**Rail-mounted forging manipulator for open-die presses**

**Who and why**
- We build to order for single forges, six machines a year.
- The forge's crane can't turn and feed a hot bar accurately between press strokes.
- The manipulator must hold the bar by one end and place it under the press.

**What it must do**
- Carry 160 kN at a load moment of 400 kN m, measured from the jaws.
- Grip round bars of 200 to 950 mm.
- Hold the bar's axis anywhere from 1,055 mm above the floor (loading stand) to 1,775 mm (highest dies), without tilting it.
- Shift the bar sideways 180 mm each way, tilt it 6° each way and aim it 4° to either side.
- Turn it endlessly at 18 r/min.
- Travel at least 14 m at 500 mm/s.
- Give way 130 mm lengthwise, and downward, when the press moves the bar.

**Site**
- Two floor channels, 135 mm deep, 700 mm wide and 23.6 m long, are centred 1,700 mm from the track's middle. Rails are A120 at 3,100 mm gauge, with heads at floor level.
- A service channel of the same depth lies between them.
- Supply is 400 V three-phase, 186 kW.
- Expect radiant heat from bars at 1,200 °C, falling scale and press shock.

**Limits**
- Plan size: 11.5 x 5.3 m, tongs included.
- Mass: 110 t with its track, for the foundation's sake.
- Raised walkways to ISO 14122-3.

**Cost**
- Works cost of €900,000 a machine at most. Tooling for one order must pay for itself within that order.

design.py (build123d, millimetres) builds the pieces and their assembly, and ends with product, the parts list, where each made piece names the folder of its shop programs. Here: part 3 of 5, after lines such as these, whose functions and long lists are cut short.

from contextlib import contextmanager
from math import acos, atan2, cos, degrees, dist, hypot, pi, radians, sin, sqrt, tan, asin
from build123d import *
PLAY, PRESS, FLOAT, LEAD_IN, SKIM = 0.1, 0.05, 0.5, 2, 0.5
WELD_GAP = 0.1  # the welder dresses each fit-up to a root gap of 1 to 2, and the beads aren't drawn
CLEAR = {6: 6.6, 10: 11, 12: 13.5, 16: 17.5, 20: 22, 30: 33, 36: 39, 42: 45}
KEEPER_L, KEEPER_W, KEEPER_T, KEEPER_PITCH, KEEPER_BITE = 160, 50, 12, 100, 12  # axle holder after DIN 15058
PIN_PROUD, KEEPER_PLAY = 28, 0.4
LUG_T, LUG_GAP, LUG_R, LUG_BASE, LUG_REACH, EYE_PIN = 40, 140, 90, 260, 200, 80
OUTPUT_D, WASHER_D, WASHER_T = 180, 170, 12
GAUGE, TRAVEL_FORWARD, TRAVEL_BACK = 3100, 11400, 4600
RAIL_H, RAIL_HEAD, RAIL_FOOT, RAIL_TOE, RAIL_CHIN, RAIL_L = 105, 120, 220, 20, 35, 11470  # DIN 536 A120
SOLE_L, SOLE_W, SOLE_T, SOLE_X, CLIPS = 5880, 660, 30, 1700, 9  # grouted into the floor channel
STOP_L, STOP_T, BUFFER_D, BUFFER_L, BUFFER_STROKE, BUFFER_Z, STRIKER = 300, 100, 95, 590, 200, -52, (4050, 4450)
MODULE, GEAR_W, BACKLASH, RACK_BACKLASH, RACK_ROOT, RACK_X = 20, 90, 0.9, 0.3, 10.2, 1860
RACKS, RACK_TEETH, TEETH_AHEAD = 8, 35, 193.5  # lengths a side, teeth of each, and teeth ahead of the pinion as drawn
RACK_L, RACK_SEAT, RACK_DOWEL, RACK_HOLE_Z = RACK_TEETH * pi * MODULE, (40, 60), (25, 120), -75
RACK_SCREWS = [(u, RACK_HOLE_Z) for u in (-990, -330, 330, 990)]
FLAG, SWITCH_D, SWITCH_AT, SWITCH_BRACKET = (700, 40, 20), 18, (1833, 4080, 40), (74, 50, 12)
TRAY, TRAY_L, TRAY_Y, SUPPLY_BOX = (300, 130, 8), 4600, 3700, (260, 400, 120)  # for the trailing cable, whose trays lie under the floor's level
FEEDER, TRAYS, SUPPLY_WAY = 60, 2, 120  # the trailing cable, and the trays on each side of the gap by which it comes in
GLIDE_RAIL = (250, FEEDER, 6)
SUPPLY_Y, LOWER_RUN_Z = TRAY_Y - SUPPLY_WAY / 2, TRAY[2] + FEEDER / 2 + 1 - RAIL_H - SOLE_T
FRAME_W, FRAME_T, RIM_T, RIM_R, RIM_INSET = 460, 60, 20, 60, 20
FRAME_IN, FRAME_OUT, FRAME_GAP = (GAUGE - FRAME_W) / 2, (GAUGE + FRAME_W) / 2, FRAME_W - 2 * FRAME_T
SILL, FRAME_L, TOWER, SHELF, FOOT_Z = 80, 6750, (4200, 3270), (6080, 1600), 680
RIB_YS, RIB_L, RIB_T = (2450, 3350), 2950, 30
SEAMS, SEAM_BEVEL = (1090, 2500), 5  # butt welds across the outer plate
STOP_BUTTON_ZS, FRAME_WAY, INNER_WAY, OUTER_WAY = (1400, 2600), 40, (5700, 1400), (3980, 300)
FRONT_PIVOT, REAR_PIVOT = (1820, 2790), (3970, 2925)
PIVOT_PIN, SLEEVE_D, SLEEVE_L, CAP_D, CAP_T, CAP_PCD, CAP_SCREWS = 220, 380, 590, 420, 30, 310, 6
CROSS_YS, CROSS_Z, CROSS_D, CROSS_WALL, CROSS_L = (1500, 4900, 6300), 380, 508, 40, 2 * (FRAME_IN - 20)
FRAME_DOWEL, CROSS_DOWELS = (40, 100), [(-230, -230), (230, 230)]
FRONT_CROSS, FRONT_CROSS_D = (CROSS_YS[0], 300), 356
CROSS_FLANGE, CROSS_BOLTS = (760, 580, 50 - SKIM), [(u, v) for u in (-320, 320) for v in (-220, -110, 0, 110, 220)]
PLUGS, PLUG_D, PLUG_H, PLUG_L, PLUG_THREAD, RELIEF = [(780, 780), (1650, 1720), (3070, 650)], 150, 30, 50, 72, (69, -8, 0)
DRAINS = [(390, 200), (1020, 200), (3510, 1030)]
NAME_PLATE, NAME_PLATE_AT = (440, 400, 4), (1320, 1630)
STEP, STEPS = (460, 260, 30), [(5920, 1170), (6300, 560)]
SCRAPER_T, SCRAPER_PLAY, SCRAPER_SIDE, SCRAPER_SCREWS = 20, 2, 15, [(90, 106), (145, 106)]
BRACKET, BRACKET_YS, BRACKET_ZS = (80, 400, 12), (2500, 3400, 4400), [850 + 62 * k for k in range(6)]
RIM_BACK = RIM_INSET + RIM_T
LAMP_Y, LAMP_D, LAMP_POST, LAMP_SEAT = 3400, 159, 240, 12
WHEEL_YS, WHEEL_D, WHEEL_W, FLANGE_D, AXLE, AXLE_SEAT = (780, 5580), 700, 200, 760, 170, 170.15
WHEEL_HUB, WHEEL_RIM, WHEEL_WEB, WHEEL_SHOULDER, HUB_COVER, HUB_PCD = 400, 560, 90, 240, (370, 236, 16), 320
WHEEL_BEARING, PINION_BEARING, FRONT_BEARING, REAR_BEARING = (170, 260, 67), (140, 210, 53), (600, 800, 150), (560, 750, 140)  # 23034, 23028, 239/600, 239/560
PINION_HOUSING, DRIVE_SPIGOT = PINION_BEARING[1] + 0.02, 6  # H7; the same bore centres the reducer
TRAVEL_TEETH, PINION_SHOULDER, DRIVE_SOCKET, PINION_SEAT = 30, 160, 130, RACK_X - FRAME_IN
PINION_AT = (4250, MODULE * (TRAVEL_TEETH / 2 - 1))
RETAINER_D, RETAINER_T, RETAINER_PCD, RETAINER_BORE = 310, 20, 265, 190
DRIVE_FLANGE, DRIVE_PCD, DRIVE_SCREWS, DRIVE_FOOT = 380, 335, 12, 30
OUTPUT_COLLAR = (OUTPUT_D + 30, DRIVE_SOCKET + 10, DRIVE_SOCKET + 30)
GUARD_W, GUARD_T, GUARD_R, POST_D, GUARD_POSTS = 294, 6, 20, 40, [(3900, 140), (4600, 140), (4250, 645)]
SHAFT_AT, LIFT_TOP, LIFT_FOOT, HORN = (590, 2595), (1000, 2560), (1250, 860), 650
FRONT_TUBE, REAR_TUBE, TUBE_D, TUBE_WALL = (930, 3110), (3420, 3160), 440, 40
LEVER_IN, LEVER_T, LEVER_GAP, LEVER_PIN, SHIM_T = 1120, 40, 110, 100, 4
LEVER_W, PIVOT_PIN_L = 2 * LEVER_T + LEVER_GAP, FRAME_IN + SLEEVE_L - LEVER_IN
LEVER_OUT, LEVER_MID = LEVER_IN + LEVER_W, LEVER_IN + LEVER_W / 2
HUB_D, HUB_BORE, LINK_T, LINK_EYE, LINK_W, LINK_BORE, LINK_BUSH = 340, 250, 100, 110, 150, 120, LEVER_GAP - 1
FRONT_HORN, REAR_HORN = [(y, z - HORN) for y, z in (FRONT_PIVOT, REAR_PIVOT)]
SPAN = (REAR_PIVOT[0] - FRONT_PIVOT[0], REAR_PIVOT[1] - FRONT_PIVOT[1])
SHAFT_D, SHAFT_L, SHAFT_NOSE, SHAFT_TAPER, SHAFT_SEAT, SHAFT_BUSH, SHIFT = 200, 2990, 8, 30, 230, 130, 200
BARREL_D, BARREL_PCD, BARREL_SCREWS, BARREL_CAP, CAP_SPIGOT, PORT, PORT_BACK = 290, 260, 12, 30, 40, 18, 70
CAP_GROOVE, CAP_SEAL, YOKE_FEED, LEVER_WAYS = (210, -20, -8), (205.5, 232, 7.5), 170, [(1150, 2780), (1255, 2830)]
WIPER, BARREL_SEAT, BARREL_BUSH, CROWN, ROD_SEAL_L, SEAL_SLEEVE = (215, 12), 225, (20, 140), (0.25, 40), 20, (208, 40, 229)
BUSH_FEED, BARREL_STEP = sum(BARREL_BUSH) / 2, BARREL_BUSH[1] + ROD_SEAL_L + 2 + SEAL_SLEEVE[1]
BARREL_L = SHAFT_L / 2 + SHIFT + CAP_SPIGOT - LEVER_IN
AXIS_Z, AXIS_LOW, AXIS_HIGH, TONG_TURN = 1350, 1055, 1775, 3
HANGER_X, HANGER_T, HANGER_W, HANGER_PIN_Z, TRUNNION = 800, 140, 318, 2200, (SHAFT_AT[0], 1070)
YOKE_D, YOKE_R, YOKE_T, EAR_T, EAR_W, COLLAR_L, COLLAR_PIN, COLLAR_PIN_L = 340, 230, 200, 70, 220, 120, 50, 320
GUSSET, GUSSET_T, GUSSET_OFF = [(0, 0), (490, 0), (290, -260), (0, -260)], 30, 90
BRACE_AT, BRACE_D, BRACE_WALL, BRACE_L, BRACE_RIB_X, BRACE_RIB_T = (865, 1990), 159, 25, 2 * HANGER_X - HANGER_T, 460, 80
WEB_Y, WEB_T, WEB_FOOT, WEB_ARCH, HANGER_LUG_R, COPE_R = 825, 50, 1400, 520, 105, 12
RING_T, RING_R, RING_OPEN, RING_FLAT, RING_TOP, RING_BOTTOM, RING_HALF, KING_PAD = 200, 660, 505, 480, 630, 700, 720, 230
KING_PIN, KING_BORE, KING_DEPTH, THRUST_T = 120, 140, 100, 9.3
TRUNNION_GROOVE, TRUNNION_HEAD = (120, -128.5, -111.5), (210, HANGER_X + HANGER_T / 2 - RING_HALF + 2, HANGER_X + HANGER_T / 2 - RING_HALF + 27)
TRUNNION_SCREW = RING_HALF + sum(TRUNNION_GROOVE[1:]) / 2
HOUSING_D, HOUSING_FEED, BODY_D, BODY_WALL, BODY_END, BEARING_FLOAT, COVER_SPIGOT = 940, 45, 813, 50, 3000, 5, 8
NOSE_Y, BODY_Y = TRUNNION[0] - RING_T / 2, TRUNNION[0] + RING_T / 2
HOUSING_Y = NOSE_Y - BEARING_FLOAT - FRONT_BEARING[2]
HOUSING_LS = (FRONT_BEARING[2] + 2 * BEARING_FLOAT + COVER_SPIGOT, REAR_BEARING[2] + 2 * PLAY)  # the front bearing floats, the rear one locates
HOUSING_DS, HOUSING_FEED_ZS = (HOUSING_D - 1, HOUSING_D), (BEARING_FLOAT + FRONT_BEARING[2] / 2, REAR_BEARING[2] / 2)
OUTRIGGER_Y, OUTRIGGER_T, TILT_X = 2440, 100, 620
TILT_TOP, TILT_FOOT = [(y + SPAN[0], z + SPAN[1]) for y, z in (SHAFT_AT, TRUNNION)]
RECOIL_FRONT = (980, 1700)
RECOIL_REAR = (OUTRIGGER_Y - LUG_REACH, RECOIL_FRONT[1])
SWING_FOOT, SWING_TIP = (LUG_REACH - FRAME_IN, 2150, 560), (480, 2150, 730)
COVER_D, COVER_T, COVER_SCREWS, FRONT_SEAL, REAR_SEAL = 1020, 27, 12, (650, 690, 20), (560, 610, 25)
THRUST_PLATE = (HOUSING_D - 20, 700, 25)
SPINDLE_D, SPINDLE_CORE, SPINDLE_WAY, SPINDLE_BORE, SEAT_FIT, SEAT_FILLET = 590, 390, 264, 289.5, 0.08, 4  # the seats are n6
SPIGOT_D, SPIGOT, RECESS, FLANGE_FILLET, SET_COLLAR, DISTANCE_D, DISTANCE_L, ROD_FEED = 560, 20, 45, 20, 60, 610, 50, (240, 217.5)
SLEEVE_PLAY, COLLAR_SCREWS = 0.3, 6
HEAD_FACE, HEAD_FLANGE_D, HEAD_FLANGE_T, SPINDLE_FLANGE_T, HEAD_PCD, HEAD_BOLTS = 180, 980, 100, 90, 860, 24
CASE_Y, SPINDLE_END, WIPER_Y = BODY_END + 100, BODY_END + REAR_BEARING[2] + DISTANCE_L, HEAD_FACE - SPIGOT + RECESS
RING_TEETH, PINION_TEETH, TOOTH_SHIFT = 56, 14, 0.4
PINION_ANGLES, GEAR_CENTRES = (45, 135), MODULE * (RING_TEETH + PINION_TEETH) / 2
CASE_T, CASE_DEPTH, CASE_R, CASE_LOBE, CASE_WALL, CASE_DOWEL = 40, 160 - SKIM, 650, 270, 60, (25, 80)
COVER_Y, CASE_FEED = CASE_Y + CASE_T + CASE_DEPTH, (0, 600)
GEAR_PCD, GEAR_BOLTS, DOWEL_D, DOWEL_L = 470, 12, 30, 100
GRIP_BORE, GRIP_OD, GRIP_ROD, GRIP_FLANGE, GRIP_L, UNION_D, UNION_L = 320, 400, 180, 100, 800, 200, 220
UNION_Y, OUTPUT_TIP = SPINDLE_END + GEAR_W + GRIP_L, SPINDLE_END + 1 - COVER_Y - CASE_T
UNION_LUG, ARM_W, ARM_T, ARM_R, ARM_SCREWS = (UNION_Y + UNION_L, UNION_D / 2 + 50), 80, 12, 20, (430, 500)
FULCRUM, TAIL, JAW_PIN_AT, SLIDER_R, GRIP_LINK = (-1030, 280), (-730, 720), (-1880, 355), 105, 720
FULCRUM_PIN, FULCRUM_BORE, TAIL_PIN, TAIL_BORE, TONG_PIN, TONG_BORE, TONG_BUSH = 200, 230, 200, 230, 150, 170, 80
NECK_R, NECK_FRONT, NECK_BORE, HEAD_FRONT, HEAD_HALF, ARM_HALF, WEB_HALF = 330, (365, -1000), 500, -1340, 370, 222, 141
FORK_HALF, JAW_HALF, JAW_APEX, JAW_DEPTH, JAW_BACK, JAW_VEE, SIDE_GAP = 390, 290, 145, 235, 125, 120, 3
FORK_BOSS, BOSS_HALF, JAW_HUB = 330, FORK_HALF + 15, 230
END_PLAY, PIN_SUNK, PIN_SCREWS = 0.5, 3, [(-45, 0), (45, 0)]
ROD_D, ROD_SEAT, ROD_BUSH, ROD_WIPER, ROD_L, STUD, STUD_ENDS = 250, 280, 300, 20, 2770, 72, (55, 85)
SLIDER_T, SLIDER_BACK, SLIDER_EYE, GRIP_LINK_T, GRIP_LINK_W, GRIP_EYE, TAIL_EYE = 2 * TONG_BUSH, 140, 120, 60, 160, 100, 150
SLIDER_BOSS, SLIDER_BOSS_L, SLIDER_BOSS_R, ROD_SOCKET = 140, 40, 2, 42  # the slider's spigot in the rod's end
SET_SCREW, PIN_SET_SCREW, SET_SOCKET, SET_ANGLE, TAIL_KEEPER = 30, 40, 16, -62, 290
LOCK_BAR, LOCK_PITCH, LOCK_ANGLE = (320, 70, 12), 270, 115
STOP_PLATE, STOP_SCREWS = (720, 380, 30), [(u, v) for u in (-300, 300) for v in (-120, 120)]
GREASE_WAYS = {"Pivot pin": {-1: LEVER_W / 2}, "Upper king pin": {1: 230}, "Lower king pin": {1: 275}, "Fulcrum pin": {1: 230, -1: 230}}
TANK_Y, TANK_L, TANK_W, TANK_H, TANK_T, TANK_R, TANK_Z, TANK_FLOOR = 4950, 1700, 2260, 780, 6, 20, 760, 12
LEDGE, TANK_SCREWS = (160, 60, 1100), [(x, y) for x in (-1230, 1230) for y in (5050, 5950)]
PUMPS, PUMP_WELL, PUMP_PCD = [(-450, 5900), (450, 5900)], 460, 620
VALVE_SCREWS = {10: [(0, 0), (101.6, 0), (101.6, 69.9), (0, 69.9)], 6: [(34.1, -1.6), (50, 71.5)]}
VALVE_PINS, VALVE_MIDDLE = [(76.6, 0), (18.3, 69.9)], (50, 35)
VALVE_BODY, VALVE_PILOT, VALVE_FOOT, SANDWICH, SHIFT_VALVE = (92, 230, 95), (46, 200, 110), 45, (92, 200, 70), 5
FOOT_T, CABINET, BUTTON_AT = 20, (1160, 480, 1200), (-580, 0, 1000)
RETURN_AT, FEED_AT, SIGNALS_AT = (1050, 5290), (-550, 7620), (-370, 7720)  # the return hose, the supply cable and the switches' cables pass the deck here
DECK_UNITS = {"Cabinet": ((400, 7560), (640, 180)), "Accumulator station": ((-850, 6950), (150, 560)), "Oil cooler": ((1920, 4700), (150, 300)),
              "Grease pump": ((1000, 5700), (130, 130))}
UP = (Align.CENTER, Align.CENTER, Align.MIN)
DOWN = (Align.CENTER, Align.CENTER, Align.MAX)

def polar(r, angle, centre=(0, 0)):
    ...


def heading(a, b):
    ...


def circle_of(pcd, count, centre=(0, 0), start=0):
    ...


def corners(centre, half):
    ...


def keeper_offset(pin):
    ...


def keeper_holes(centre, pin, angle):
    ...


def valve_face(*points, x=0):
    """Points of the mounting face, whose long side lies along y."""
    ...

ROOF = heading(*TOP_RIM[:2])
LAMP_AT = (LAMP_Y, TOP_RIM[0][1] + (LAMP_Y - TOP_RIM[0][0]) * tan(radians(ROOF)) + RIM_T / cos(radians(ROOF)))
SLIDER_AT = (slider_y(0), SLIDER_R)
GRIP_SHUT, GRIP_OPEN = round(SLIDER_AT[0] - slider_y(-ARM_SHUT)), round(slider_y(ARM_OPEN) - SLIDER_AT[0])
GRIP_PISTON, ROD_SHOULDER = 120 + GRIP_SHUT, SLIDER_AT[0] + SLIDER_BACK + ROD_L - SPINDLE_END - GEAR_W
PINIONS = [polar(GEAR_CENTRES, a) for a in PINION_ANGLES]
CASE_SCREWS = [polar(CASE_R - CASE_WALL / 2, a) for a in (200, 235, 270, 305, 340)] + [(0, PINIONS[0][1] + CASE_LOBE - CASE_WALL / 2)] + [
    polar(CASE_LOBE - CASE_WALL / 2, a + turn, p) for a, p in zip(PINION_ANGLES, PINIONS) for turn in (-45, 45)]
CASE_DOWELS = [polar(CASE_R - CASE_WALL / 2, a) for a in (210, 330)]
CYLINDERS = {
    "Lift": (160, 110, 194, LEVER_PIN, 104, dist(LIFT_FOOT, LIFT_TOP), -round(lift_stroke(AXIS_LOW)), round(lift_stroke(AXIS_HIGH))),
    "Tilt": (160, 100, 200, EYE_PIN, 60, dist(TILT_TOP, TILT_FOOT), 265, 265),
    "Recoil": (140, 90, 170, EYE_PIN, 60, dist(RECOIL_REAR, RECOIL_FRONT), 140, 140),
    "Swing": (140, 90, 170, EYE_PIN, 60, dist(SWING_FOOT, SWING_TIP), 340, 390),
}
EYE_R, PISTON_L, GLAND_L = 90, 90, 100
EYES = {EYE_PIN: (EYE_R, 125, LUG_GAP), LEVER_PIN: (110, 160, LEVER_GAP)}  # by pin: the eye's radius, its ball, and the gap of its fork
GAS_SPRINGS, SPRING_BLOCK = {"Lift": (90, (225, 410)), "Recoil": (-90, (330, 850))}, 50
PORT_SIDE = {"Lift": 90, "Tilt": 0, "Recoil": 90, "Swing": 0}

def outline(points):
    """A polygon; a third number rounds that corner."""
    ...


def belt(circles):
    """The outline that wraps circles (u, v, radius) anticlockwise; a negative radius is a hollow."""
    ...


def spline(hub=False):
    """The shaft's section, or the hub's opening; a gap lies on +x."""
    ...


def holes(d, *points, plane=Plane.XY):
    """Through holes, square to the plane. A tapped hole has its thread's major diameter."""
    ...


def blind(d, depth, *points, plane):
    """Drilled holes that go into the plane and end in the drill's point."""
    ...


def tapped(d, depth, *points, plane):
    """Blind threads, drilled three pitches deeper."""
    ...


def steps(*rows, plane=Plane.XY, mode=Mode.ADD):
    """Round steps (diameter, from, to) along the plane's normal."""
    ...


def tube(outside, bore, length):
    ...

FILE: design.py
def make_barrel(kind):
    """The base eye lies at the origin with its pin along x; the ports lie at PORT_SIDE from it."""
    bore, rod, outside, pin_d, width, length, inward, outward = CYLINDERS[kind]
    end = cylinder_ports(kind)[1] + GLAND_L
    with BuildPart() as part:
        steps((outside, EYE_R + 70, end))
        chamfer(part.edges().filter_by(GeomType.CIRCLE), 12)
        extrude(Plane.YZ * belt([(0, 0, EYES[pin_d][0]), (0, EYE_R + 50, 55)]), width / 2, both=True)
        with Locations(*[(*polar(outside / 2, PORT_SIDE[kind]), z) for z in cylinder_ports(kind)]):
            Box(70, 70, 80)
        for seat in spring_seats(kind):
            with Locations(seat):
                Box(90, 90, SPRING_BLOCK + 12, align=DOWN)
            steps((48, -30, 0), plane=seat, mode=Mode.SUBTRACT)  # the oil ways from here to the bore aren't drawn
        steps((bore, end - GLAND_L - PISTON_L - inward - outward, end - GLAND_L), (rod + PLAY, end - GLAND_L, end), mode=Mode.SUBTRACT)
        eye_seat(kind, 0)
    return part.part


def cylinder_ports(kind):
    *_, length, inward, outward = CYLINDERS[kind]
    top = length - inward - EYE_R - GLAND_L - (260 if kind == "Lift" else 70)
    return top - PISTON_L - inward - outward + 30, top


def spring_seats(kind):
    side, places = GAS_SPRINGS.get(kind, (0, ()))
    return [Plane((*polar(CYLINDERS[kind][2] / 2 + SPRING_BLOCK, side), z), (0, 0, 1), (*polar(1, side), 0)) for z in places]


def eye_seat(kind, z):
    with Locations((0, 0, z)):
        Sphere((EYES[CYLINDERS[kind][3]][1] + PLAY) / 2, rotation=(0, 90, 0), mode=Mode.SUBTRACT)


def make_piston_rod(kind):
    bore, rod, outside, pin_d, width, length, inward, outward = CYLINDERS[kind]
    piston = cylinder_ports(kind)[1] - outward
    with BuildPart() as part:
        steps((bore - PLAY, piston - PISTON_L, piston), (rod, piston, length - EYE_R - 30))
        extrude(Plane.YZ * belt([(0, length, EYES[pin_d][0]), (0, length - EYE_R - 25, 35)]), width / 2, both=True)
        eye_seat(kind, length)
    return part.part


def make_eye_ball(pin_d=EYE_PIN):
    """The wide inner ring of a spherical plain bearing."""
    _, ball, gap = EYES[pin_d]
    with BuildPart() as part:
        Sphere(ball / 2)
        Cylinder(pin_d / 2 + 5, gap)
        Cylinder(ball, gap - 2 * FLOAT, mode=Mode.INTERSECT)
        Hole(pin_d / 2)
    return part.part


def make_drive_case(spigot):
    """Planetary reducer, disc brake, axial piston motor and encoder, stacked on the flange at z = 0."""
    with BuildPart() as part:
        steps((DRIVE_FLANGE, 0, DRIVE_FOOT), (280, DRIVE_FOOT, 260), (240, 260, 370), (270, 370, 460), (180, 460, 660), (80, 740, 810))
        with Locations((0, 0, 660)):
            Box(190, 190, 80, align=UP)
        steps((PINION_BEARING[1] - PLAY, -spigot, 0))
        steps((OUTPUT_D + PLAY, -spigot, OUTPUT_COLLAR[1]), (OUTPUT_COLLAR[0] + PLAY, OUTPUT_COLLAR[1] - PLAY, OUTPUT_COLLAR[2] + PLAY), mode=Mode.SUBTRACT)
        holes(CLEAR[20], *circle_of(DRIVE_PCD, DRIVE_SCREWS, start=180 / DRIVE_SCREWS))
    return part.part


def make_travel_output():
    with BuildPart() as part:
        steps((OUTPUT_D, 5, OUTPUT_COLLAR[1]), OUTPUT_COLLAR)
        extrude(spline(hub=True), DRIVE_SOCKET + 5, mode=Mode.SUBTRACT)
    return part.part


def make_rotation_output():
    shoulder = OUTPUT_TIP + GEAR_W - 1
    with BuildPart() as part:
        steps((OUTPUT_D, shoulder, OUTPUT_COLLAR[1]), OUTPUT_COLLAR)
        extrude(Plane.XY.offset(OUTPUT_TIP) * spline(), shoulder - OUTPUT_TIP)
        tapped(16, 35, (0, 0), plane=Plane((0, 0, OUTPUT_TIP), z_dir=(0, 0, -1)))
    return part.part


def make_grip_barrel():
    """Its spigot centres the ring gear in the spindle's bore."""
    with BuildPart() as part:
        steps((SPINDLE_BORE - PLAY, -GEAR_W - 40, 0), (REAR_SEAL[0], 0, GRIP_FLANGE), (GRIP_OD, GRIP_FLANGE, GRIP_L))
        chamfer(part.edges().sort_by(Axis.Z)[-1], 20)
        steps((GRIP_ROD + PLAY, -GEAR_W - 40, GRIP_PISTON), (GRIP_BORE, GRIP_PISTON - GRIP_SHUT, GRIP_PISTON + PISTON_L + GRIP_OPEN), (48, GRIP_L - 45, GRIP_L), mode=Mode.SUBTRACT)
        holes(CLEAR[36], *circle_of(GEAR_PCD, GEAR_BOLTS, start=15))
    return part.part


def make_grip_piston():
    with BuildPart() as part:
        steps((100 - 2 * PLAY, ROD_SHOULDER - 110, ROD_SHOULDER), (GRIP_ROD, ROD_SHOULDER, GRIP_PISTON), (GRIP_BORE - PLAY, GRIP_PISTON, GRIP_PISTON + PISTON_L))
    return part.part


def make_union_rotor():
    with BuildPart() as part:
        steps((48, -35, 0), (150, 0, 20), (120, 20, UNION_L - 30))
    return part.part


def make_union_housing():
    with BuildPart() as part:
        steps((UNION_D, 20.1, UNION_L), (90, UNION_L, UNION_L + 70))
        with Locations((0, UNION_D / 2 + 30, UNION_L)):
            Box(70, 100, 40, align=DOWN)
        steps((120 + PLAY, 0, UNION_L - 29), mode=Mode.SUBTRACT)
        holes(16, (0, UNION_LUG[1]))
    return part.part

def make_pump_set():
    """An upright flange motor with cooling ribs and terminal box; the pump hangs in the tank."""
    with BuildPart() as part:
        steps((680, 0, FOOT_T), (480, FOOT_T, 850), (540, 850, 1050), (PUMP_WELL - 20, -340, 0), (280, -700, -340), (90, -950, -700))
        fillet(part.edges().sort_by(Axis.Z)[-1], 60)
        with Locations((0, 0, 200)), PolarLocations(250, 18):
            Box(36, 14, 650, align=UP)
        with Locations((0, 290, 520)):
            Box(240, 160, 260)
        holes(CLEAR[16], *circle_of(PUMP_PCD, 4, start=45))
    return part.part


def valve_block(size):
    """A body on the mounting face; its ports and their O-rings aren't drawn"""
    Box(*size, align=UP)
    with Locations(*valve_face(*VALVE_PINS)):
        Cylinder(1.5, 4, align=DOWN)
    for d, points in VALVE_SCREWS.items():
        holes(CLEAR[d], *valve_face(*points))


def make_valve():
    with BuildPart() as part:
        valve_block(VALVE_BODY)
        for d, points in VALVE_SCREWS.items():
            with Locations((0, 0, VALVE_FOOT)), Locations(*valve_face(*points)):
                Cylinder(0.9 * d, VALVE_BODY[2], align=UP, mode=Mode.SUBTRACT)
        with Locations((0, 0, VALVE_BODY[2])):
            Box(*VALVE_PILOT, align=UP)
    return part.part


def make_sandwich_valve(cartridges):
    with BuildPart() as part:
        valve_block(SANDWICH)
        blind(4, 8, *valve_face(*VALVE_PINS), plane=Plane.XY.offset(SANDWICH[2]))
        for s in (1, -1)[:cartridges]:
            steps((36, 0, 25), (16, 25, 50), plane=Plane((0, s * SANDWICH[1] / 2, SANDWICH[2] / 2), z_dir=(0, s, 0)))
    return part.part


def foot_plate(unit):
    half = DECK_UNITS[unit][1]
    Box(2 * half[0] + 60, 2 * half[1] + 60, FOOT_T, align=UP)
    holes(CLEAR[16], *corners((0, 0), half))


def make_cabinet():
    with BuildPart() as part:
        foot_plate("Cabinet")
        Box(*CABINET, align=UP)
        for s in (-1, 1):
            with Locations((s * CABINET[0] / 4, -CABINET[1] / 2, CABINET[2] / 2 + 40)):
                Box(CABINET[0] / 2 - 16, 40, CABINET[2] - 120)
            with Locations((s * 50, -CABINET[1] / 2 - 30, CABINET[2] / 2)):
                Box(25, 30, 160)
        steps((20, -30, 0), plane=Plane(BUTTON_AT, z_dir=(-1, 0, 0)), mode=Mode.SUBTRACT)
    return part.part


def make_shift_encoder():
    with BuildPart() as part:
        steps((20, -25, 0), (60, 0, 70))
    return part.part


def make_stop_button():
    with BuildPart() as part:
        steps((20, -20, 0), (60, 0, 6), (28, 6, 30), (45, 30, 45))
    return part.part


def make_accumulator_station():
    with BuildPart() as part:
        foot_plate("Accumulator station")
        Box(160, 1020, 140, align=UP)
        for y in (-390, -130, 130, 390):
            revolve(Plane.YZ * outline([(y, 140), (y + 40, 140), (y + 40, 200), (y + 115, 200, 70), (y + 115, 1300, 85), (y + 25, 1300), (y + 25, 1360), (y, 1360)]), Axis((0, y, 0), (0, 0, 1)))
        with Locations((120, 0, 950)):
            Box(40, 1020, 80)
        with Locations((125, -260, 0), (125, 260, 0)):
            Box(40, 60, 950, align=UP)
    return part.part


def make_oil_cooler():
    with BuildPart() as part:
        foot_plate("Oil cooler")
        Box(180, 700, 780, align=UP)
        steps((540, 90, 170), (200, 170, 360), plane=Plane((0, 0, 440), z_dir=(1, 0, 0)))
    return part.part


def make_grease_pump():
    with BuildPart() as part:
        foot_plate("Grease pump")
        Box(190, 190, 180, align=UP)
        steps((220, 180, 520), (235, 520, 545))
    return part.part


def make_lamp_post():
    with BuildPart() as part:
        steps((LAMP_D, -20, LAMP_POST))
        Hole(LAMP_D / 2 - 8)
        split(bisect_by=Plane.XY.rotated((ROOF, 0, 0)))
    return part.part


def make_lamp_seat():
    return tube(LAMP_D + 20, 20, LAMP_SEAT)


def make_signal_lamp():
    with BuildPart() as part:
        steps((140, 0, 130))
        fillet(part.edges().sort_by(Axis.Z)[-1], 45)
        steps((20, -20, 0))
    return part.part


# ======== Where each copy sits, what it moves with, what it is joined to, and how it goes in
X, Y, Z = Vector(1, 0, 0), Vector(0, 1, 0), Vector(0, 0, 1)
SIDES = {"left": -1, "right": 1}
AXIS = Pos(0, 0, AXIS_Z)
TONGS = AXIS * Rot(0, TONG_TURN, 0)
HALVES = {"upper": TONGS, "lower": TONGS * Rot(0, 180, 0)}
HOIST, FLOOR = 4000, Z * (RAIL_H + SOLE_T)
PLACES, BODIES, JOINS, ORDER = {}, {"track": []}, [], []
bench = [("track", ORDER)]


def at(point, z=Z, x=None):
    return Plane(origin=point, x_dir=x, z_dir=z).location


def across(s, start, thickness, centre=(0, 0)):
    """A plate that is drawn in (y, z), on side s, from |x| = start outward."""
    return at((start if s > 0 else -start - thickness, *centre), X, Y)


def along(y, frame=AXIS):
    """A piece on the tong axis, from y rearward."""
    return frame * at((0, y, 0), Y, -X)


def ahead(y, frame=AXIS):
    return frame * at((0, y, 0), -Y, X)


HOUSINGS = [ahead(NOSE_Y, TONGS), along(BODY_END) * Rot(0, 0, 90)]


def axis_of(place):
    return Plane(place).z_dir


def put(piece, place, way=None, travel=300, body=None, same_step=False, **joins):
    """Adds a copy, which comes from the way or along the moves given, or else along its own z axis."""
    PLACES.setdefault(piece, []).append(place)
    copy = f"{piece}-{len(PLACES[piece])}"
    BODIES.setdefault(body or bench[-1][0], []).append(copy)
    JOINS.extend([copy, other, how] for how, others in joins.items() for other in ([others] if isinstance(others, str) else others))
    if same_step:
        bench[-1][1][-1]["put"].append(copy)
    elif isinstance(way, list):
        bench[-1][1].append({"put": [copy], "path": way})
    else:
        bench[-1][1].append({"put": [copy], "from": axis_of(place) if way is None else way, "travel": travel})
    return copy


@contextmanager
def aside(name, body, way=Z, travel=HOIST):
    """What is put inside is built on its own first, and then goes in as one."""
    bench.append((body, []))
    yield
    done = bench.pop()[1]
    move = {"path": way} if isinstance(way, list) else {"from": way, "travel": travel}
    bench[-1][1].extend([{"group": name, "steps": done}, {"put": ["@" + name], **move}])


def screws(piece, face, points, body=None):
    for k, point in enumerate(points):
        put(piece, face * Pos(*point), travel=SCREWS[piece][2] + 5, body=body, same_step=k > 0)


def grease_pin(piece, face, top, grip, body=None):
    for end in GREASE_WAYS.get(piece, {}):
        put("Grease nipple", face * at((0, 0, top if end > 0 else -grip), Z * end), travel=20, body=body)


def kept_pin(piece, d, grip, face, body=None, path=None):
    """A pin that goes into the face, with its keeper plate on the face's +x side."""
    put(piece, face, travel=grip + 10, body=body)
    put("Keeper plate", face * Pos(keeper_offset(d), 0), path or Plane(face).x_dir, KEEPER_BITE + 5, body)
    screws("Keeper screw", face * Pos(0, 0, KEEPER_T), keeper_holes((0, 0), d, 0), body)
    grease_pin(piece, face, PIN_PROUD, grip, body)


def eye_pin(point, way, keeper, body=None, path=None):
    kept_pin("Eye pin", EYE_PIN, LUG_GAP + 2 * LUG_T, at(Vector(point) + way * (LUG_GAP / 2 + LUG_T), way, keeper), body, path)


def lever_pin(s, centre, keeper=Z, body=None):
    kept_pin("Lever pin", LEVER_PIN, LEVER_W, at((s * LEVER_IN, *centre), X * -s, keeper), body)


def clevis(point, reach, axis, base):
    for s in (-1, 1):
        put("Clevis lug", at(Vector(point) + axis * (s * LUG_GAP / 2), axis * s, reach), reach, weld=base)


def bearing(name, place, way, inner, outer, travel=300):
    """Both rings, each as (body, the copy that it is pressed to or None)."""
    for ring, (body, seat) in (("inner", inner), ("outer", outer)):
        put(f"{name} bearing {ring} ring", place, way, travel, body, ring == "outer", **({"press": seat} if seat else {}))


CYLINDER_PLACES = {}


def cylinder(kind, name, base, tip, axis, bodies=()):
    place = CYLINDER_PLACES[name] = at(base, Vector(tip) - Vector(base), axis)
    put(f"{kind} cylinder barrel", place, Z, HOIST, f"{name} barrel")
    put(f"{kind} cylinder rod", place, body=f"{name} rod", same_step=True)
    for point, body in zip((base, tip), bodies):
        put(f"{kind} cylinder eye ball", at(point, axis), body=body, same_step=True)
    for seat in spring_seats(kind):
        put("Suspension accumulator", place * seat.location, travel=30, body=f"{name} barrel")


# Standard, thread and length; class 10.9, and all go in with thread lock
SCREWS = {"Keeper screw": ("ISO4017", 16, 40), "Cover screw": ("ISO4017", 20, 65), "Case screw": ("ISO4762", 20, 80), "Shift cap screw": ("ISO4762", 16, 60),
          "Long screw": ("ISO4017", 16, 260), "Cross tube bolt": ("ISO4017", 30, 100), "Gear bolt": ("ISO4762", 36, 250), "Head bolt": ("ISO4017", 42, 180),
          "Rack screw": ("ISO4762", 20, 130), "Valve screw": ("ISO4762", 10, 60), "Small valve screw": ("ISO4762", 6, 60),
          "Stack screw": ("kit", 10, 200), "Small stack screw": ("kit", 6, 200), "Sandwich screw": ("kit", 10, 130), "Small sandwich screw": ("kit", 6, 130)}
VALVE_KITS = [("Valve screw", "Small valve screw"), ("Sandwich screw", "Small sandwich screw"), ("Stack screw", "Small stack screw")]  # by the sandwich valves that they pass
DOWELS = {"Gear dowel": (DOWEL_D, DOWEL_L), "Frame dowel": FRAME_DOWEL, "Collar pin": (COLLAR_PIN, COLLAR_PIN_L), "Rack dowel": RACK_DOWEL, "Case dowel": CASE_DOWEL}


def lay_track():
    front, back = STRIKER[0] - TRAVEL_FORWARD - BUFFER_L, STRIKER[1] + TRAVEL_BACK + BUFFER_L
    middle = (FRAME_L + TRAVEL_BACK - TRAVEL_FORWARD) / 2
    for s in SIDES.values():
        soles = [put("Sole plate", at((s * SOLE_X, middle + (k - 1.5) * SOLE_L, -RAIL_H - SOLE_T), Z, X * s)) for k in range(4)]
        JOINS.extend([a, b, "weld"] for a, b in zip(soles, soles[1:]))

        def sole_at(y):
            return soles[int((y - middle) / SOLE_L + 2)]

        rails = [put("Rail", at((s * GAUGE / 2, middle + way * WELD_GAP / 2, 0), Y * way, X * -way), Z) for way in (-1, 1)]
        JOINS.append([*rails, "weld"])
        for k in range(4 * CLIPS):
            y = middle + (k + 0.5 - 2 * CLIPS) * SOLE_L / CLIPS
            for edge in (-s,) if front - STOP_L - 100 < y < front + 100 else (-s, s):  # the end stop takes one clip's place
                put("Rail clip", at((s * GAUGE / 2 + edge * RAIL_FOOT / 2, y, -RAIL_H), Z, X * edge), same_step=k > 0 or edge == s, weld=sole_at(y), clamp=rails[y > middle])
        seats = []
        for k in range(RACKS):
            y = PINION_AT[0] - TEETH_AHEAD * pi * MODULE + (k + 0.5) * RACK_L
            flank = at((s * (RACK_X + GEAR_W), y, 0), X * s, Y * s)
            seats.append(put("Rack seat", across(s, RACK_X - RACK_SEAT[0], RACK_SEAT[0], (y, 0)), Z, weld=sorted({sole_at(y - RACK_L / 2), sole_at(y + RACK_L / 2)})))
            rack = put("Rack", across(s, RACK_X, GEAR_W, (y, 0)), Z)
            screws("Rack screw", flank, RACK_SCREWS)
            put("Rack dowel", flank * Pos(0, RACK_HOLE_Z, -RACK_DOWEL[1]), press=rack)
        for seat, end, way in ((seats[0], -TRAVEL_FORWARD, -1), (seats[-1], TRAVEL_BACK, 1)):
            y = SWITCH_AT[1] + end + way * (BUFFER_STROKE - FLAG[0] / 2)
            put("Limit flag", across(s, SWITCH_AT[0] - FLAG[2] / 2, FLAG[2], (y, RACK_SEAT[1] - RAIL_H + FLAG[1] / 2)), Z, weld=seat)
        for y, way in ((front, -1), (back, 1)):
            put("End stop", at((s * (FRAME_OUT - FRAME_T / 2) - way * STOP_T / 2, y, 0), X * way, Y * way), Z, weld=sole_at(y))
            put("Buffer", at((s * (FRAME_OUT - FRAME_T / 2), y, BUFFER_Z), Y * -way))
    trays = [put("Cable tray", at((FEED_AT[0], TRAY_Y + k * TRAY_L, -FLOOR.Z), Y, -X), Z) for k in range(TRAYS)]
    for k in range(1, TRAYS + 1):
        start = Vector(FEED_AT[0], TRAY_Y - SUPPLY_WAY - k * TRAY_L, -FLOOR.Z)
        with aside(f"front tray {k}", "track", travel=300):
            trays.append(put("Cable tray", at(start, Y, -X), Z))
            put("Glide rail", at(start + Z * (TRAY[2] + GLIDE_RAIL[1]), Y, X), Z, weld=trays[-1])  # MAG fillets inside its legs, at both ends
    beside = Pos(FEED_AT[0] - (TRAY[0] + SUPPLY_BOX[0]) / 2, SUPPLY_Y, -FLOOR.Z)
    put("Supply box", beside, weld=[trays[0], trays[TRAYS]])
    put("Supply guard", beside * at((-SUPPLY_BOX[0] / 2, 0, 0), X, Y), Z)


def build_side_frame(side, s):
    out = X * s

    def outside(centre, proud=0, x=Y):
        return at((s * (FRAME_OUT + proud), *centre), out, x)

    inner = put("Inner plate", across(s, FRAME_IN, FRAME_T))
    between = [put("Pivot sleeve", at((s * FRAME_IN, *p), out, Y), weld=inner) for p in (FRONT_PIVOT, REAR_PIVOT)]
    sill = put("Sill plate", Pos(s * GAUGE / 2, 0, SILL + RIM_INSET), out, weld=inner)
    ribs = [put("Frame rib", at((s * GAUGE / 2, y, SILL + RIM_BACK + RIB_L / 2), Y, X), out, weld=[inner, sill]) for y in RIB_YS]
    rims = [put(name, across(s, FRAME_IN + FRAME_T, FRAME_GAP), out, weld=inner) for name in ("Top rim", "Shelf rim", "Foot rim")]
    outer, middle, top = [put(name, across(s, FRAME_OUT - FRAME_T, FRAME_T), out, weld=others)
                          for name, others in (("Outer plate", rims[1:] + ribs + [sill]), ("Middle strake", rims[:2] + ribs), ("Top strake", between + rims[:1]))]
    JOINS.extend([middle, other, "weld"] for other in (outer, top))
    put("Front cover", across(s, FRAME_IN, FRAME_W), Z - Y, weld=[inner, outer, middle, top])
    for y in BRACKET_YS:
        put("Hose bracket", at((s * (FRAME_IN - BRACKET[0] / 2), y, 0), -Y, X), -out, weld=inner)
    put("Tank ledge", at((s * (FRAME_IN - LEDGE[0] / 2), TANK_Y + LEDGE[2] / 2, TANK_Z - LEDGE[1]), Z, -out), -out, weld=inner)
    for y, z in STEPS:
        put("Step", Pos(s * (FRAME_OUT + STEP[0] / 2), y, z), out, weld=outer if z < SEAMS[0] else middle)
    for centre in GUARD_POSTS:
        put("Guard post", outside(centre), weld=outer)
    put("Name plate", outside(NAME_PLATE_AT), weld=middle)
    if s < 0:
        clevis(SWING_FOOT, X, Y, inner)
        post = put("Lamp post", Pos(s * GAUGE / 2, *LAMP_AT), weld=rims[0])
        put("Lamp seat", Pos(s * GAUGE / 2, LAMP_AT[0], LAMP_AT[1] + LAMP_POST), weld=post)
        put("Signal lamp", Pos(s * GAUGE / 2, LAMP_AT[0], LAMP_AT[1] + LAMP_POST + LAMP_SEAT))
    for centre in PLUGS:
        put("Inspection plug", outside(centre))
    for centre in DRAINS:
        put("Screw plug", outside(centre))
    put("Switch bracket", at((s * FRAME_OUT, SWITCH_AT[1], SWITCH_AT[2] - SWITCH_BRACKET[2]), Z, out), out, weld=outer)
    put("Limit switch", Pos(s * SWITCH_AT[0], *SWITCH_AT[1:]), travel=50)
    for place in (outside(OUTER_WAY), at((s * FRAME_IN, *INNER_WAY), -out)):
        put("Frame grommet", place, travel=80)

    for end, y in zip(("front", "rear"), WHEEL_YS):
        name, hub = f"{side} {end} wheel", (s * GAUGE / 2, y, WHEEL_D / 2)
        with aside(name, name, -Z, 800):
            seat = put("Wheel" if s < 0 else "Floating wheel", at(hub, X, Y))
            put("Hub spacer", at(hub, X) * Pos(0, 0, WHEEL_BEARING[2] - WHEEL_W / 2), body="carriage")
            for way in (-X, X):
                bearing("Wheel", at(hub, way) * Pos(0, 0, WHEEL_W / 2 - WHEEL_BEARING[2]), way, ("carriage", None), (name, seat))
                put("Hub cover", at(hub, way, Y) * Pos(0, 0, WHEEL_W / 2))
                screws("Keeper screw", at(hub, way, Y) * Pos(0, 0, WHEEL_W / 2 + HUB_COVER[2]), circle_of(HUB_PCD, 4))
                put("Axle spacer", at(hub, way) * Pos(0, 0, WHEEL_W / 2), body="carriage")
        kept_pin("Axle", AXLE, FRAME_W, at((s * FRAME_IN, *hub[1:]), -out, Z))

    pinion, face = f"{side} travel pinion", at((s * FRAME_IN, *PINION_AT), out, -Z)
    seat = face * Pos(0, 0, PINION_SEAT)
    with aside(f"{side} pinion shaft", pinion, out, 700):
        shaft = put("Pinion shaft", face)
        for depth, way in ((DRIVE_SPIGOT + FLOAT, -out), (FRAME_W - PINION_BEARING[2] - FLOAT, out)):
            bearing("Pinion", face * Pos(0, 0, depth), way, (pinion, shaft), ("carriage", None))
    put("Bearing retainer", outside(PINION_AT))
    screws("Keeper screw", outside(PINION_AT, RETAINER_T), circle_of(RETAINER_PCD, 4, start=45))
    put("Pinion sleeve", face * Pos(0, 0, FRAME_W - FLOAT), body=pinion)
    put("Travel pinion", seat, body=pinion)
    put("End washer", seat * Pos(0, 0, GEAR_W), body=pinion)
    screws("Keeper screw", seat * Pos(0, 0, GEAR_W + WASHER_T), [(0, 0)], pinion)
    drive = at((s * FRAME_IN, *PINION_AT), -out, -Z)
    put("Travel drive case", drive)
    put("Travel drive output", drive, body=pinion, same_step=True)
    screws("Case screw", drive * Pos(0, 0, DRIVE_FOOT), circle_of(DRIVE_PCD, DRIVE_SCREWS, start=180 / DRIVE_SCREWS))
    with aside(f"{side} pinion guard", "carriage", out, 400):
        lid = put("Guard side", across(s, FRAME_OUT + GUARD_W, GUARD_T))
        put("Guard hood", across(s, FRAME_OUT, GUARD_W), -out, weld=lid)
    screws("Keeper screw", outside((0, 0), GUARD_W + GUARD_T), [(y, s * z) for y, z in GUARD_POSTS])


def build_carriage():
    with aside("left side frame", "carriage"):
        build_side_frame("left", -1)
    for k, y in enumerate(CROSS_YS):
        with aside(f"cross tube {k + 1}", "carriage", X, 1000):
            cross = put("Cross tube" if k else "Front cross tube", at((-CROSS_L / 2, y, CROSS_Z if k else FRONT_CROSS[1]), X))
            for s in SIDES.values():
                if k == 0:
                    put("Lift lug", across(s, LEVER_IN, LEVER_T), X * s, weld=cross)
                put("Cross flange" if k else "Front flange", across(s, FRAME_IN - CROSS_FLANGE[2], CROSS_FLANGE[2], (y, CROSS_Z)), X * s, weld=cross)
    with aside("right side frame", "carriage", X, 1000):
        build_side_frame("right", 1)
    for k, (side, s) in enumerate(SIDES.items(), 1):
        for y in CROSS_YS:
            face = at((s * (FRAME_IN - CROSS_FLANGE[2]), y, CROSS_Z), X * -s, Y)
            screws("Cross tube bolt", face, CROSS_BOLTS)
            for u, v in CROSS_DOWELS:
                put("Frame dowel", face * Pos(u, -s * v, -FRAME_DOWEL[1]), [X * -s * 300, Y * u, Z * HOIST], press=f"Inner plate-{k}")
        cylinder("Lift", f"{side} lift", (s * LEVER_MID, *LIFT_FOOT), (s * LEVER_MID, *LIFT_TOP), X, ("carriage", "front lever"))
        lever_pin(s, LIFT_FOOT, Vector(0, *FRONT_CROSS) - Vector(0, *LIFT_FOOT))
    cylinder("Swing", "swing", SWING_FOOT, SWING_TIP, -Y, ("carriage", "carrier"))
    eye_pin(SWING_FOOT, Y, -X)


def fit_scrapers():
    for x in (-GAUGE / 2, GAUGE / 2):
        for y, way in ((0, -1), (FRAME_L, 1)):
            for s in SIDES.values():
                put("Rail scraper", at((x, y + (way + s) * SCRAPER_T / 2, 0), Y * -s, X * s), [Y * way * 50, X * s * 70, Z * HOIST], body="carriage")
                screws("Keeper screw", at((x, y + way * SCRAPER_T, 0), Y * way, X * -way), [(-way * s * u, z) for u, z in SCRAPER_SCREWS], "carriage")


def build_carrier():
    body = put("Carrier tube", along(BODY_Y))
    outrigger = put("Outrigger", along(OUTRIGGER_Y), travel=700, weld=body)
    for s in SIDES.values():
        clevis((s * HANGER_X, *RECOIL_REAR), -Y, X, outrigger)
        clevis((s * TILT_X, *TILT_FOOT), Y, X, outrigger)
        put("Swing lug", ahead(SWING_TIP[1] + s * (LUG_GAP + LUG_T) / 2 + LUG_T / 2), X - Z, weld=body)
    nose = put("Carrier nose", along(NOSE_Y), -Y, weld=body)
    put("Front bearing housing", HOUSINGS[0], weld=nose)
    housing = put("Bearing housing", HOUSINGS[1], weld=body)
    wall = put("Gear case wall", along(CASE_Y), weld=housing)
    rim = put("Gear case rim", along(CASE_Y + CASE_T), weld=wall)
    for way in (Z, -Z):
        put("King bush", AXIS * at(Y * TRUNNION[0] + way * (HOUSING_D / 2), way), press=nose)
    put("Cardan ring", along(NOSE_Y), -Y, 500, "cardan ring")
    for name, way, reach in (("Upper", Z, RING_TOP), ("Lower", -Z, RING_BOTTOM)):
        kept_pin(f"{name} king pin", KING_PIN, reach - HOUSING_D / 2 + KING_DEPTH, AXIS * at(Y * TRUNNION[0] + way * reach, way, -X), "cardan ring")

    for place, d, feed in zip(HOUSINGS, HOUSING_DS, HOUSING_FEED_ZS):
        put("Grease nipple", place * at((*polar(d / 2, HOUSING_FEED), feed), (*polar(1, HOUSING_FEED), 0)), travel=20)

    cover_y, plate_y = NOSE_Y - HOUSING_LS[0] - COVER_T, BODY_END + HOUSING_LS[1]
    with aside("spindle", "spindle", -Y):
        spindle = put("Spindle", along(0, TONGS))
        feed = along(0, TONGS) * at((*polar(HEAD_FLANGE_D / 2, ROD_FEED[1]), ROD_FEED[0]), (*polar(1, ROD_FEED[1]), 0))
        put("Rod bush", AXIS * at(Y * (WIPER_Y + ROD_WIPER), -Y, axis_of(feed)), travel=400, press=spindle)
        put("Rod wiper", along(WIPER_Y), -Y, press=spindle)
        put("Spindle grease nipple", feed, travel=20)
        cover = put("Bearing cover", along(cover_y, TONGS), Y, HOIST, "carrier")
        put("Front shaft seal", along(cover_y + 5), Y, HOIST, "carrier", press=cover)
        bearing("Front spindle", along(HOUSING_Y), Y, ("spindle", spindle), ("carrier", None), HOIST)
        collar = along(HOUSING_Y + FRONT_BEARING[2])
        put("Set collar", collar, travel=HOIST)
        for point in circle_of(FRONT_BEARING[0] + SEAT_FIT + 2 * SET_SCREW, COLLAR_SCREWS):
            put("Set screw", collar * at((*point, SET_COLLAR / 2), (*point, 0)), travel=60)
    screws("Case screw", ahead(cover_y, TONGS), circle_of(HEAD_PCD, COVER_SCREWS))  # driven through the spindle flange's holes
    bearing("Spindle", along(BODY_END), Y, ("spindle", spindle), ("carrier", None))
    put("Distance sleeve", along(BODY_END + REAR_BEARING[2]), body="spindle")
    put("Thrust plate", along(plate_y))
    screws("Cover screw", along(plate_y + THRUST_PLATE[2]), circle_of(HEAD_PCD, COVER_SCREWS))
    end = along(SPINDLE_END, TONGS)
    for point in circle_of(GEAR_PCD, 2):
        put("Gear dowel", end * Pos(*point, -DOWEL_L / 2), body="spindle", press=spindle)
    put("Ring gear", end, body="spindle")
    with aside("grip rod", "grip rod", -Y):
        put("Grip rod", along(SLIDER_AT[0] + SLIDER_BACK))
        put("Slider stud", along(SLIDER_AT[0] + SLIDER_BACK + SLIDER_BOSS_L), -Y)
    put("Grip cylinder barrel", end * Pos(0, 0, GEAR_W), travel=900, body="spindle")
    put("Grip cylinder rod", end * Pos(0, 0, GEAR_W), body="grip rod", same_step=True)
    screws("Gear bolt", end * Pos(0, 0, GEAR_W + GRIP_FLANGE), circle_of(GEAR_PCD, GEAR_BOLTS, start=15), "spindle")
    put("Rotary union rotor", along(UNION_Y), body="spindle")
    put("Rotary union housing", along(UNION_Y), same_step=True)

    back = along(COVER_Y + CASE_T)
    with aside("rotation drives", "carrier", Y, 1500):
        cover = put("Gear case cover", along(COVER_Y))
        put("Rear shaft seal", along(COVER_Y + 10), press=cover)
        for side, angle, centre in zip(SIDES, PINION_ANGLES, PINIONS):
            pinion = f"{side} rotation pinion"
            meshed = Pos(*centre) * Rot(0, 0, angle + 180 + (180 + (angle - TONG_TURN) * RING_TEETH) / PINION_TEETH)
            seat = along(SPINDLE_END) * meshed
            put("Rotation drive case", back * Pos(*centre))
            put("Rotation drive output", back * meshed, body=pinion, same_step=True)
            screws("Cover screw", back * Pos(*centre, DRIVE_FOOT), circle_of(DRIVE_PCD, DRIVE_SCREWS, start=180 / DRIVE_SCREWS))
            put("Rotation pinion", seat, -Y, body=pinion)
            put("End washer", seat * Rot(180, 0, 0), body=pinion)
            screws("Keeper screw", seat * Rot(180, 0, 0) * Pos(0, 0, WASHER_T), [(0, 0)], pinion)
    for point in CASE_DOWELS:
        put("Case dowel", back * Pos(*point, -CASE_DOWEL[1]), press=rim)
    screws("Case screw", back, CASE_SCREWS)
    put("Screw plug", back * Pos(*CASE_FEED))
    put("Torque arm", AXIS * at((-ARM_W / 2, 0, 0), X, Y), Y)
    screws("Keeper screw", back * Pos(0, 0, ARM_T), [(0, r) for r in ARM_SCREWS])
    screws("Keeper screw", along(UNION_LUG[0] + ARM_T), [(0, UNION_LUG[1])])

    for side, s in SIDES.items():
        cylinder("Recoil", f"{side} recoil", (s * HANGER_X, *RECOIL_REAR), (s * HANGER_X, *RECOIL_FRONT), X, ("carrier", "hangers"))
        eye_pin((s * HANGER_X, *RECOIL_REAR), X * -s, Y)
    with aside("hangers", "hangers", Z, 1500):
        brace = put("Hanger brace", at((-BRACE_L / 2, *BRACE_AT), X, Y))
        web = put("Hanger web", along(WEB_Y), -Z, weld=brace)
        for s in SIDES.values():
            put("Brace rib", across(s, BRACE_RIB_X, BRACE_RIB_T, BRACE_AT), -Y, weld=brace)
            lug = put("Hanger lug", across(s, HANGER_X - HANGER_T / 2 - LUG_T, LUG_T), X * s, weld=web)
            hanger = put("Hanger", across(s, HANGER_X - HANGER_T / 2, HANGER_T), X * s, weld=[lug, web, brace])
            put("Hanger lug", across(s, HANGER_X + HANGER_T / 2, LUG_T), X * s, weld=hanger)
        for k, s in enumerate(SIDES.values(), 1):
            put("Trunnion bush", at((s * (HANGER_X - HANGER_T / 2), *TRUNNION), X * -s), press=f"Hanger-{k}")
    for side, s in SIDES.items():
        put("Trunnion pin", at((s * RING_HALF, *TRUNNION), X * s), travel=400, body="cardan ring")
        put("Set screw", at((s * TRUNNION_SCREW, TRUNNION[0] + TRUNNION_GROOVE[0] / 2 + SET_SCREW, TRUNNION[1]), Y), travel=60, body="cardan ring")
        put("Grease nipple", at((s * (RING_HALF + TRUNNION_HEAD[2]), *TRUNNION), X * s), travel=20, body="cardan ring")
        eye_pin((s * HANGER_X, *RECOIL_FRONT), X * -s, -Y, "hangers")
        cylinder("Tilt", f"{side} tilt", (s * TILT_X, *TILT_TOP), (s * TILT_X, *TILT_FOOT), -X, ("rear lever", "carrier"))
        eye_pin((s * TILT_X, *TILT_FOOT), X * s, -Y)


def weld_lever(name, centre, pivot):
    torque = put("Torque tube", at((LEVER_T - LEVER_OUT, *centre), X, Y))
    seats = []
    for s in SIDES.values():
        if name == "Rear":
            for start in (TILT_X - LUG_GAP / 2 - LUG_T, TILT_X + LUG_GAP / 2):
                put("Tilt arm", across(s, start, LUG_T), X * s, 900, weld=torque)
        plates = [put(f"{name} lever {which}", across(s, start, LEVER_T), X * s, weld=torque) for which, start in (("inner", LEVER_IN), ("outer", LEVER_OUT - LEVER_T))]
        seats.append(put("Lever hub", at((s * LEVER_IN, *pivot), X * s), weld=plates))
        if name == "Front":
            place = across(s, LEVER_IN + LEVER_T, LEVER_GAP, centre) * Rot(0, 0, heading(centre, pivot))
            put("Lever web", place, Plane(place).y_dir, weld=[*plates, torque, seats[-1]])
            put("Shift barrel", at((s * LEVER_IN, *SHAFT_AT), X * s, Y), weld=plates)
    for hub, s in zip(seats, SIDES.values()):
        put("Lever bush", at((s * LEVER_OUT, *pivot), X * s), press=hub)


def weld_yoke():
    y, z = SHAFT_AT
    inside = HANGER_X - YOKE_T / 2
    strap = put("Yoke strap", at((0, y + YOKE_D / 2, z), Y, X))
    for s in SIDES.values():
        sleeve = put("Yoke tube", at((s * COLLAR_L / 2, y, z), X * s, -Z), -Y, weld=strap)
        head = put("Yoke head", across(s, inside, YOKE_T, SHAFT_AT), X * s, weld=[sleeve, strap])
        for face in (-1, 1):
            put("Yoke ear", at((s * HANGER_X, y + face * (YOKE_R - EAR_T), HANGER_PIN_Z), Y * face, X * -face), weld=head)
            corner = (s * inside, y + face * (GUSSET_OFF + GUSSET_T / 2) - s * GUSSET_T / 2, z - sqrt(YOKE_D**2 / 4 - GUSSET_OFF**2))
            put("Yoke gusset", at(corner, Y * s, X * -s), -Z, weld=[head, sleeve])
    for k, s in enumerate(SIDES.values(), 1):
        for mouth in (COLLAR_L / 2 + SHAFT_BUSH, HANGER_X + EAR_W / 2):
            put("Shaft bush", at((s * mouth, y, z), X * s), travel=900, press=f"Yoke tube-{k}")
        put("Grease nipple", at((s * (COLLAR_L / 2 + YOKE_FEED), y, z - YOKE_D / 2), -Z), travel=20)

def build_front_lever():
    weld_lever("Front", FRONT_TUBE, FRONT_PIVOT)
    for k, s in enumerate(SIDES.values(), 1):
        mouth = at((s * LEVER_IN, *SHAFT_AT), X * s, Y)
        put("Barrel bush", mouth, travel=BARREL_L, press=f"Shift barrel-{k}")
        put("Shaft wiper", mouth * Pos(0, 0, LEAD_IN), X * -s, press=f"Shift barrel-{k}")
        for piece, depth, way in (("Grease nipple", BUSH_FEED, -Y), ("Hose nipple", BARREL_L - PORT_BACK, Y)):
            put(piece, at(Vector(s * (LEVER_IN + depth), *SHAFT_AT) + way * (BARREL_D / 2), way), travel=25)
    with aside("yoke", "hangers", -Y, 800):
        weld_yoke()
    middle = at((0, *SHAFT_AT), X, Y)
    collar = put("Shaft collar", middle, -Y, 500, "cross shaft")
    put("Cross shaft", middle, travel=HOIST, body="cross shaft")
    put("Collar pin", at((0, *SHAFT_AT), -Y) * Pos(0, 0, -COLLAR_PIN_L / 2), travel=400, body="cross shaft", press=collar)
    for k, (side, s) in enumerate(SIDES.items(), 1):
        mouth = at((s * LEVER_IN, *SHAFT_AT), X * s, Y)
        cap = mouth * Pos(0, 0, BARREL_L)
        put("Rod seal", mouth * Pos(0, 0, BARREL_BUSH[1]), travel=BARREL_L, press=f"Shift barrel-{k}")
        put("Seal sleeve", mouth * Pos(0, 0, BARREL_STEP), travel=BARREL_L, press=f"Shift barrel-{k}")
        with aside(f"{side} shift cap", "front lever", X * s, 200):
            lid = put("Shift cap", cap)
            put("Cap seal", cap * Pos(0, 0, CAP_GROOVE[2] - CAP_SEAL[2]), X * -s, press=lid)  # stretched onto the groove's floor
        screws("Shift cap screw", cap * Pos(0, 0, BARREL_CAP), circle_of(BARREL_PCD, BARREL_SCREWS, start=180 / BARREL_SCREWS))
        put("Shift encoder" if s > 0 else "Bleed plug", cap * Pos(0, 0, BARREL_CAP))
        with aside(f"{side} link", f"{side} link", -Z, 600):
            place = at((s * LEVER_MID - LINK_T / 2, *FRONT_HORN), X, (0, *SPAN))
            link = put("Synchronising link", place)
            for x in (0, hypot(*SPAN)):
                put("Link bush", place * at((x, 0, (LINK_T + LINK_BUSH) / 2), Z, -Y), press=link)
                put("Grease nipple", place * at((x, -LINK_EYE, LINK_T / 2), -Y), travel=20)
        lever_pin(s, FRONT_HORN)


def hang_levers():
    with aside("front lever", "front lever"):
        build_front_lever()
    with aside("rear lever", "rear lever"):
        weld_lever("Rear", REAR_TUBE, REAR_PIVOT)
    for s in SIDES.values():
        for pivot in (FRONT_PIVOT, REAR_PIVOT):
            face = at((s * (FRAME_IN + SLEEVE_L), *pivot), X * s, Y)
            put("Lever shim", at((s * FRAME_IN, *pivot), X * -s), Z, 900, "carriage")
            put("Pivot pin", face, travel=900, body="carriage")
            grease_pin("Pivot pin", face, 0, PIVOT_PIN_L, "carriage")
            put("Pivot cap", face, body="carriage")
            screws("Cover screw", face * Pos(0, 0, CAP_T), circle_of(CAP_PCD, CAP_SCREWS) + circle_of(PIVOT_PIN / 2, 2), "carriage")
        kept_pin("Hanger pin", LEVER_PIN, 2 * YOKE_R, at((s * HANGER_X, SHAFT_AT[0] - YOKE_R, HANGER_PIN_Z), -Y, Z), "hangers")
        lever_pin(s, LIFT_TOP, body="front lever")
        lever_pin(s, REAR_HORN, body="rear lever")
        eye_pin((s * TILT_X, *TILT_TOP), X * -s, Y, "rear lever")


def barred_pin(piece, half, reach, centre, body):
    """It goes in from the right, and has a bar across each end."""
    faces = [half * at((s * reach, *centre), X * s, (0, *polar(1, LOCK_ANGLE))) for s in SIDES.values()]
    left, right = sorted(faces, key=lambda face: face.position.X)
    put(piece, right, travel=900, body=body)
    grease_pin(piece, right, 0, 2 * reach - PIN_SUNK, body)
    for bar, face, more in (("Pin bar", right, PIN_SCREWS), ("Lock bar", left, [])):
        put(bar, face, body=body)
        screws("Keeper screw", face * Pos(0, 0, LOCK_BAR[2]), circle_of(LOCK_PITCH, 2) + more, body)


def link_slider():
    slider = put("Slider", TONGS * at((-SLIDER_T / 2, SLIDER_AT[0], 0), X, Y), -Y)
    for x, z in corners((0, 0), (SLIDER_T / 2, SLIDER_R)):
        put("Tong bush", TONGS * at((x, SLIDER_AT[0], z), X * x), press=slider)
    for name, half in HALVES.items():
        links, outer = f"{name} grip links", WEB_HALF - END_PLAY
        places = [half * at((x, *SLIDER_AT), X, Vector(0, *TAIL) - Vector(0, *SLIDER_AT)) for x in (-outer, outer - GRIP_LINK_T)]
        for k, place in enumerate(places, 1):
            with aside(f"{name} grip link {k}", links, Plane(place).x_dir, 800):
                link = put("Grip link", place)
                put("Tail bush", place * Pos(GRIP_LINK, 0, GRIP_LINK_T), press=link)
        sets = [place * at((*polar(TONG_PIN / 2 - SET_SOCKET + PIN_SET_SCREW, SET_ANGLE), GRIP_LINK_T / 2), (*polar(1, SET_ANGLE), 0)) for place in places]
        end = TONGS * Pos(outer, SLIDER_AT[0], SLIDER_R if name == "upper" else -SLIDER_R)
        put("Slider pin", at(end.position, Plane(TONGS).x_dir, axis_of(sets[0])), travel=600, body=links)
        for place in sets:
            put("Pin set screw", place, body=links)


def fit_tongs():
    put("Tong head", TONGS, -Y, 1000, "spindle")
    for k in range(HEAD_BOLTS):
        place = ahead(HEAD_FACE - HEAD_FLANGE_T, TONGS) * Rot(0, 0, 360 * k / HEAD_BOLTS) * Pos(HEAD_PCD / 2, 0)
        put("Head bolt", place, [Y * -200, Plane(place).x_dir * 400], body="spindle")
    put("Stop plate", ahead(HEAD_FRONT, TONGS), body="spindle")
    screws("Cover screw", ahead(HEAD_FRONT - STOP_PLATE[2], TONGS), STOP_SCREWS, "spindle")
    with aside("slider", "grip rod", [Y * -(STUD_ENDS[0] + 5), axis_of(TONGS) * HOIST]):  # it is lowered into the slot, and the rod is turned to screw the stud in
        link_slider()
    for name, half in HALVES.items():
        links, arm = f"{name} grip links", f"{name} arm"
        out = axis_of(half) - Y / 10
        with aside(arm, arm, out if name == "upper" else [out * 400, Y * -1000], 1000):  # the lower one comes in over the cable tray, and is then raised
            lever = put("Tong arm", half)
            for s in SIDES.values():
                put("Fulcrum bush", half * at((s * ARM_HALF, *FULCRUM), X * s), press=lever)
            with aside(f"{name} jaw", f"{name} jaw", -Y, 700):
                jaw = put("Jaw", half * Pos(0, *JAW_PIN_AT))
                for s in SIDES.values():
                    put("Tong bush", half * at((s * JAW_HALF, *JAW_PIN_AT), X * s), press=jaw)
            barred_pin("Jaw pin", half, BOSS_HALF, JAW_PIN_AT, arm)
        barred_pin("Fulcrum pin", half, HEAD_HALF, FULCRUM, "spindle")
        put("Tail spacer", half * at((-SLIDER_T / 2, *TAIL), X), axis_of(half), 400, links)
        kept_pin("Tail pin", TAIL_PIN, 2 * ARM_HALF, half * at((ARM_HALF, *TAIL), X, (0, *polar(1, TAIL_KEEPER))), arm)
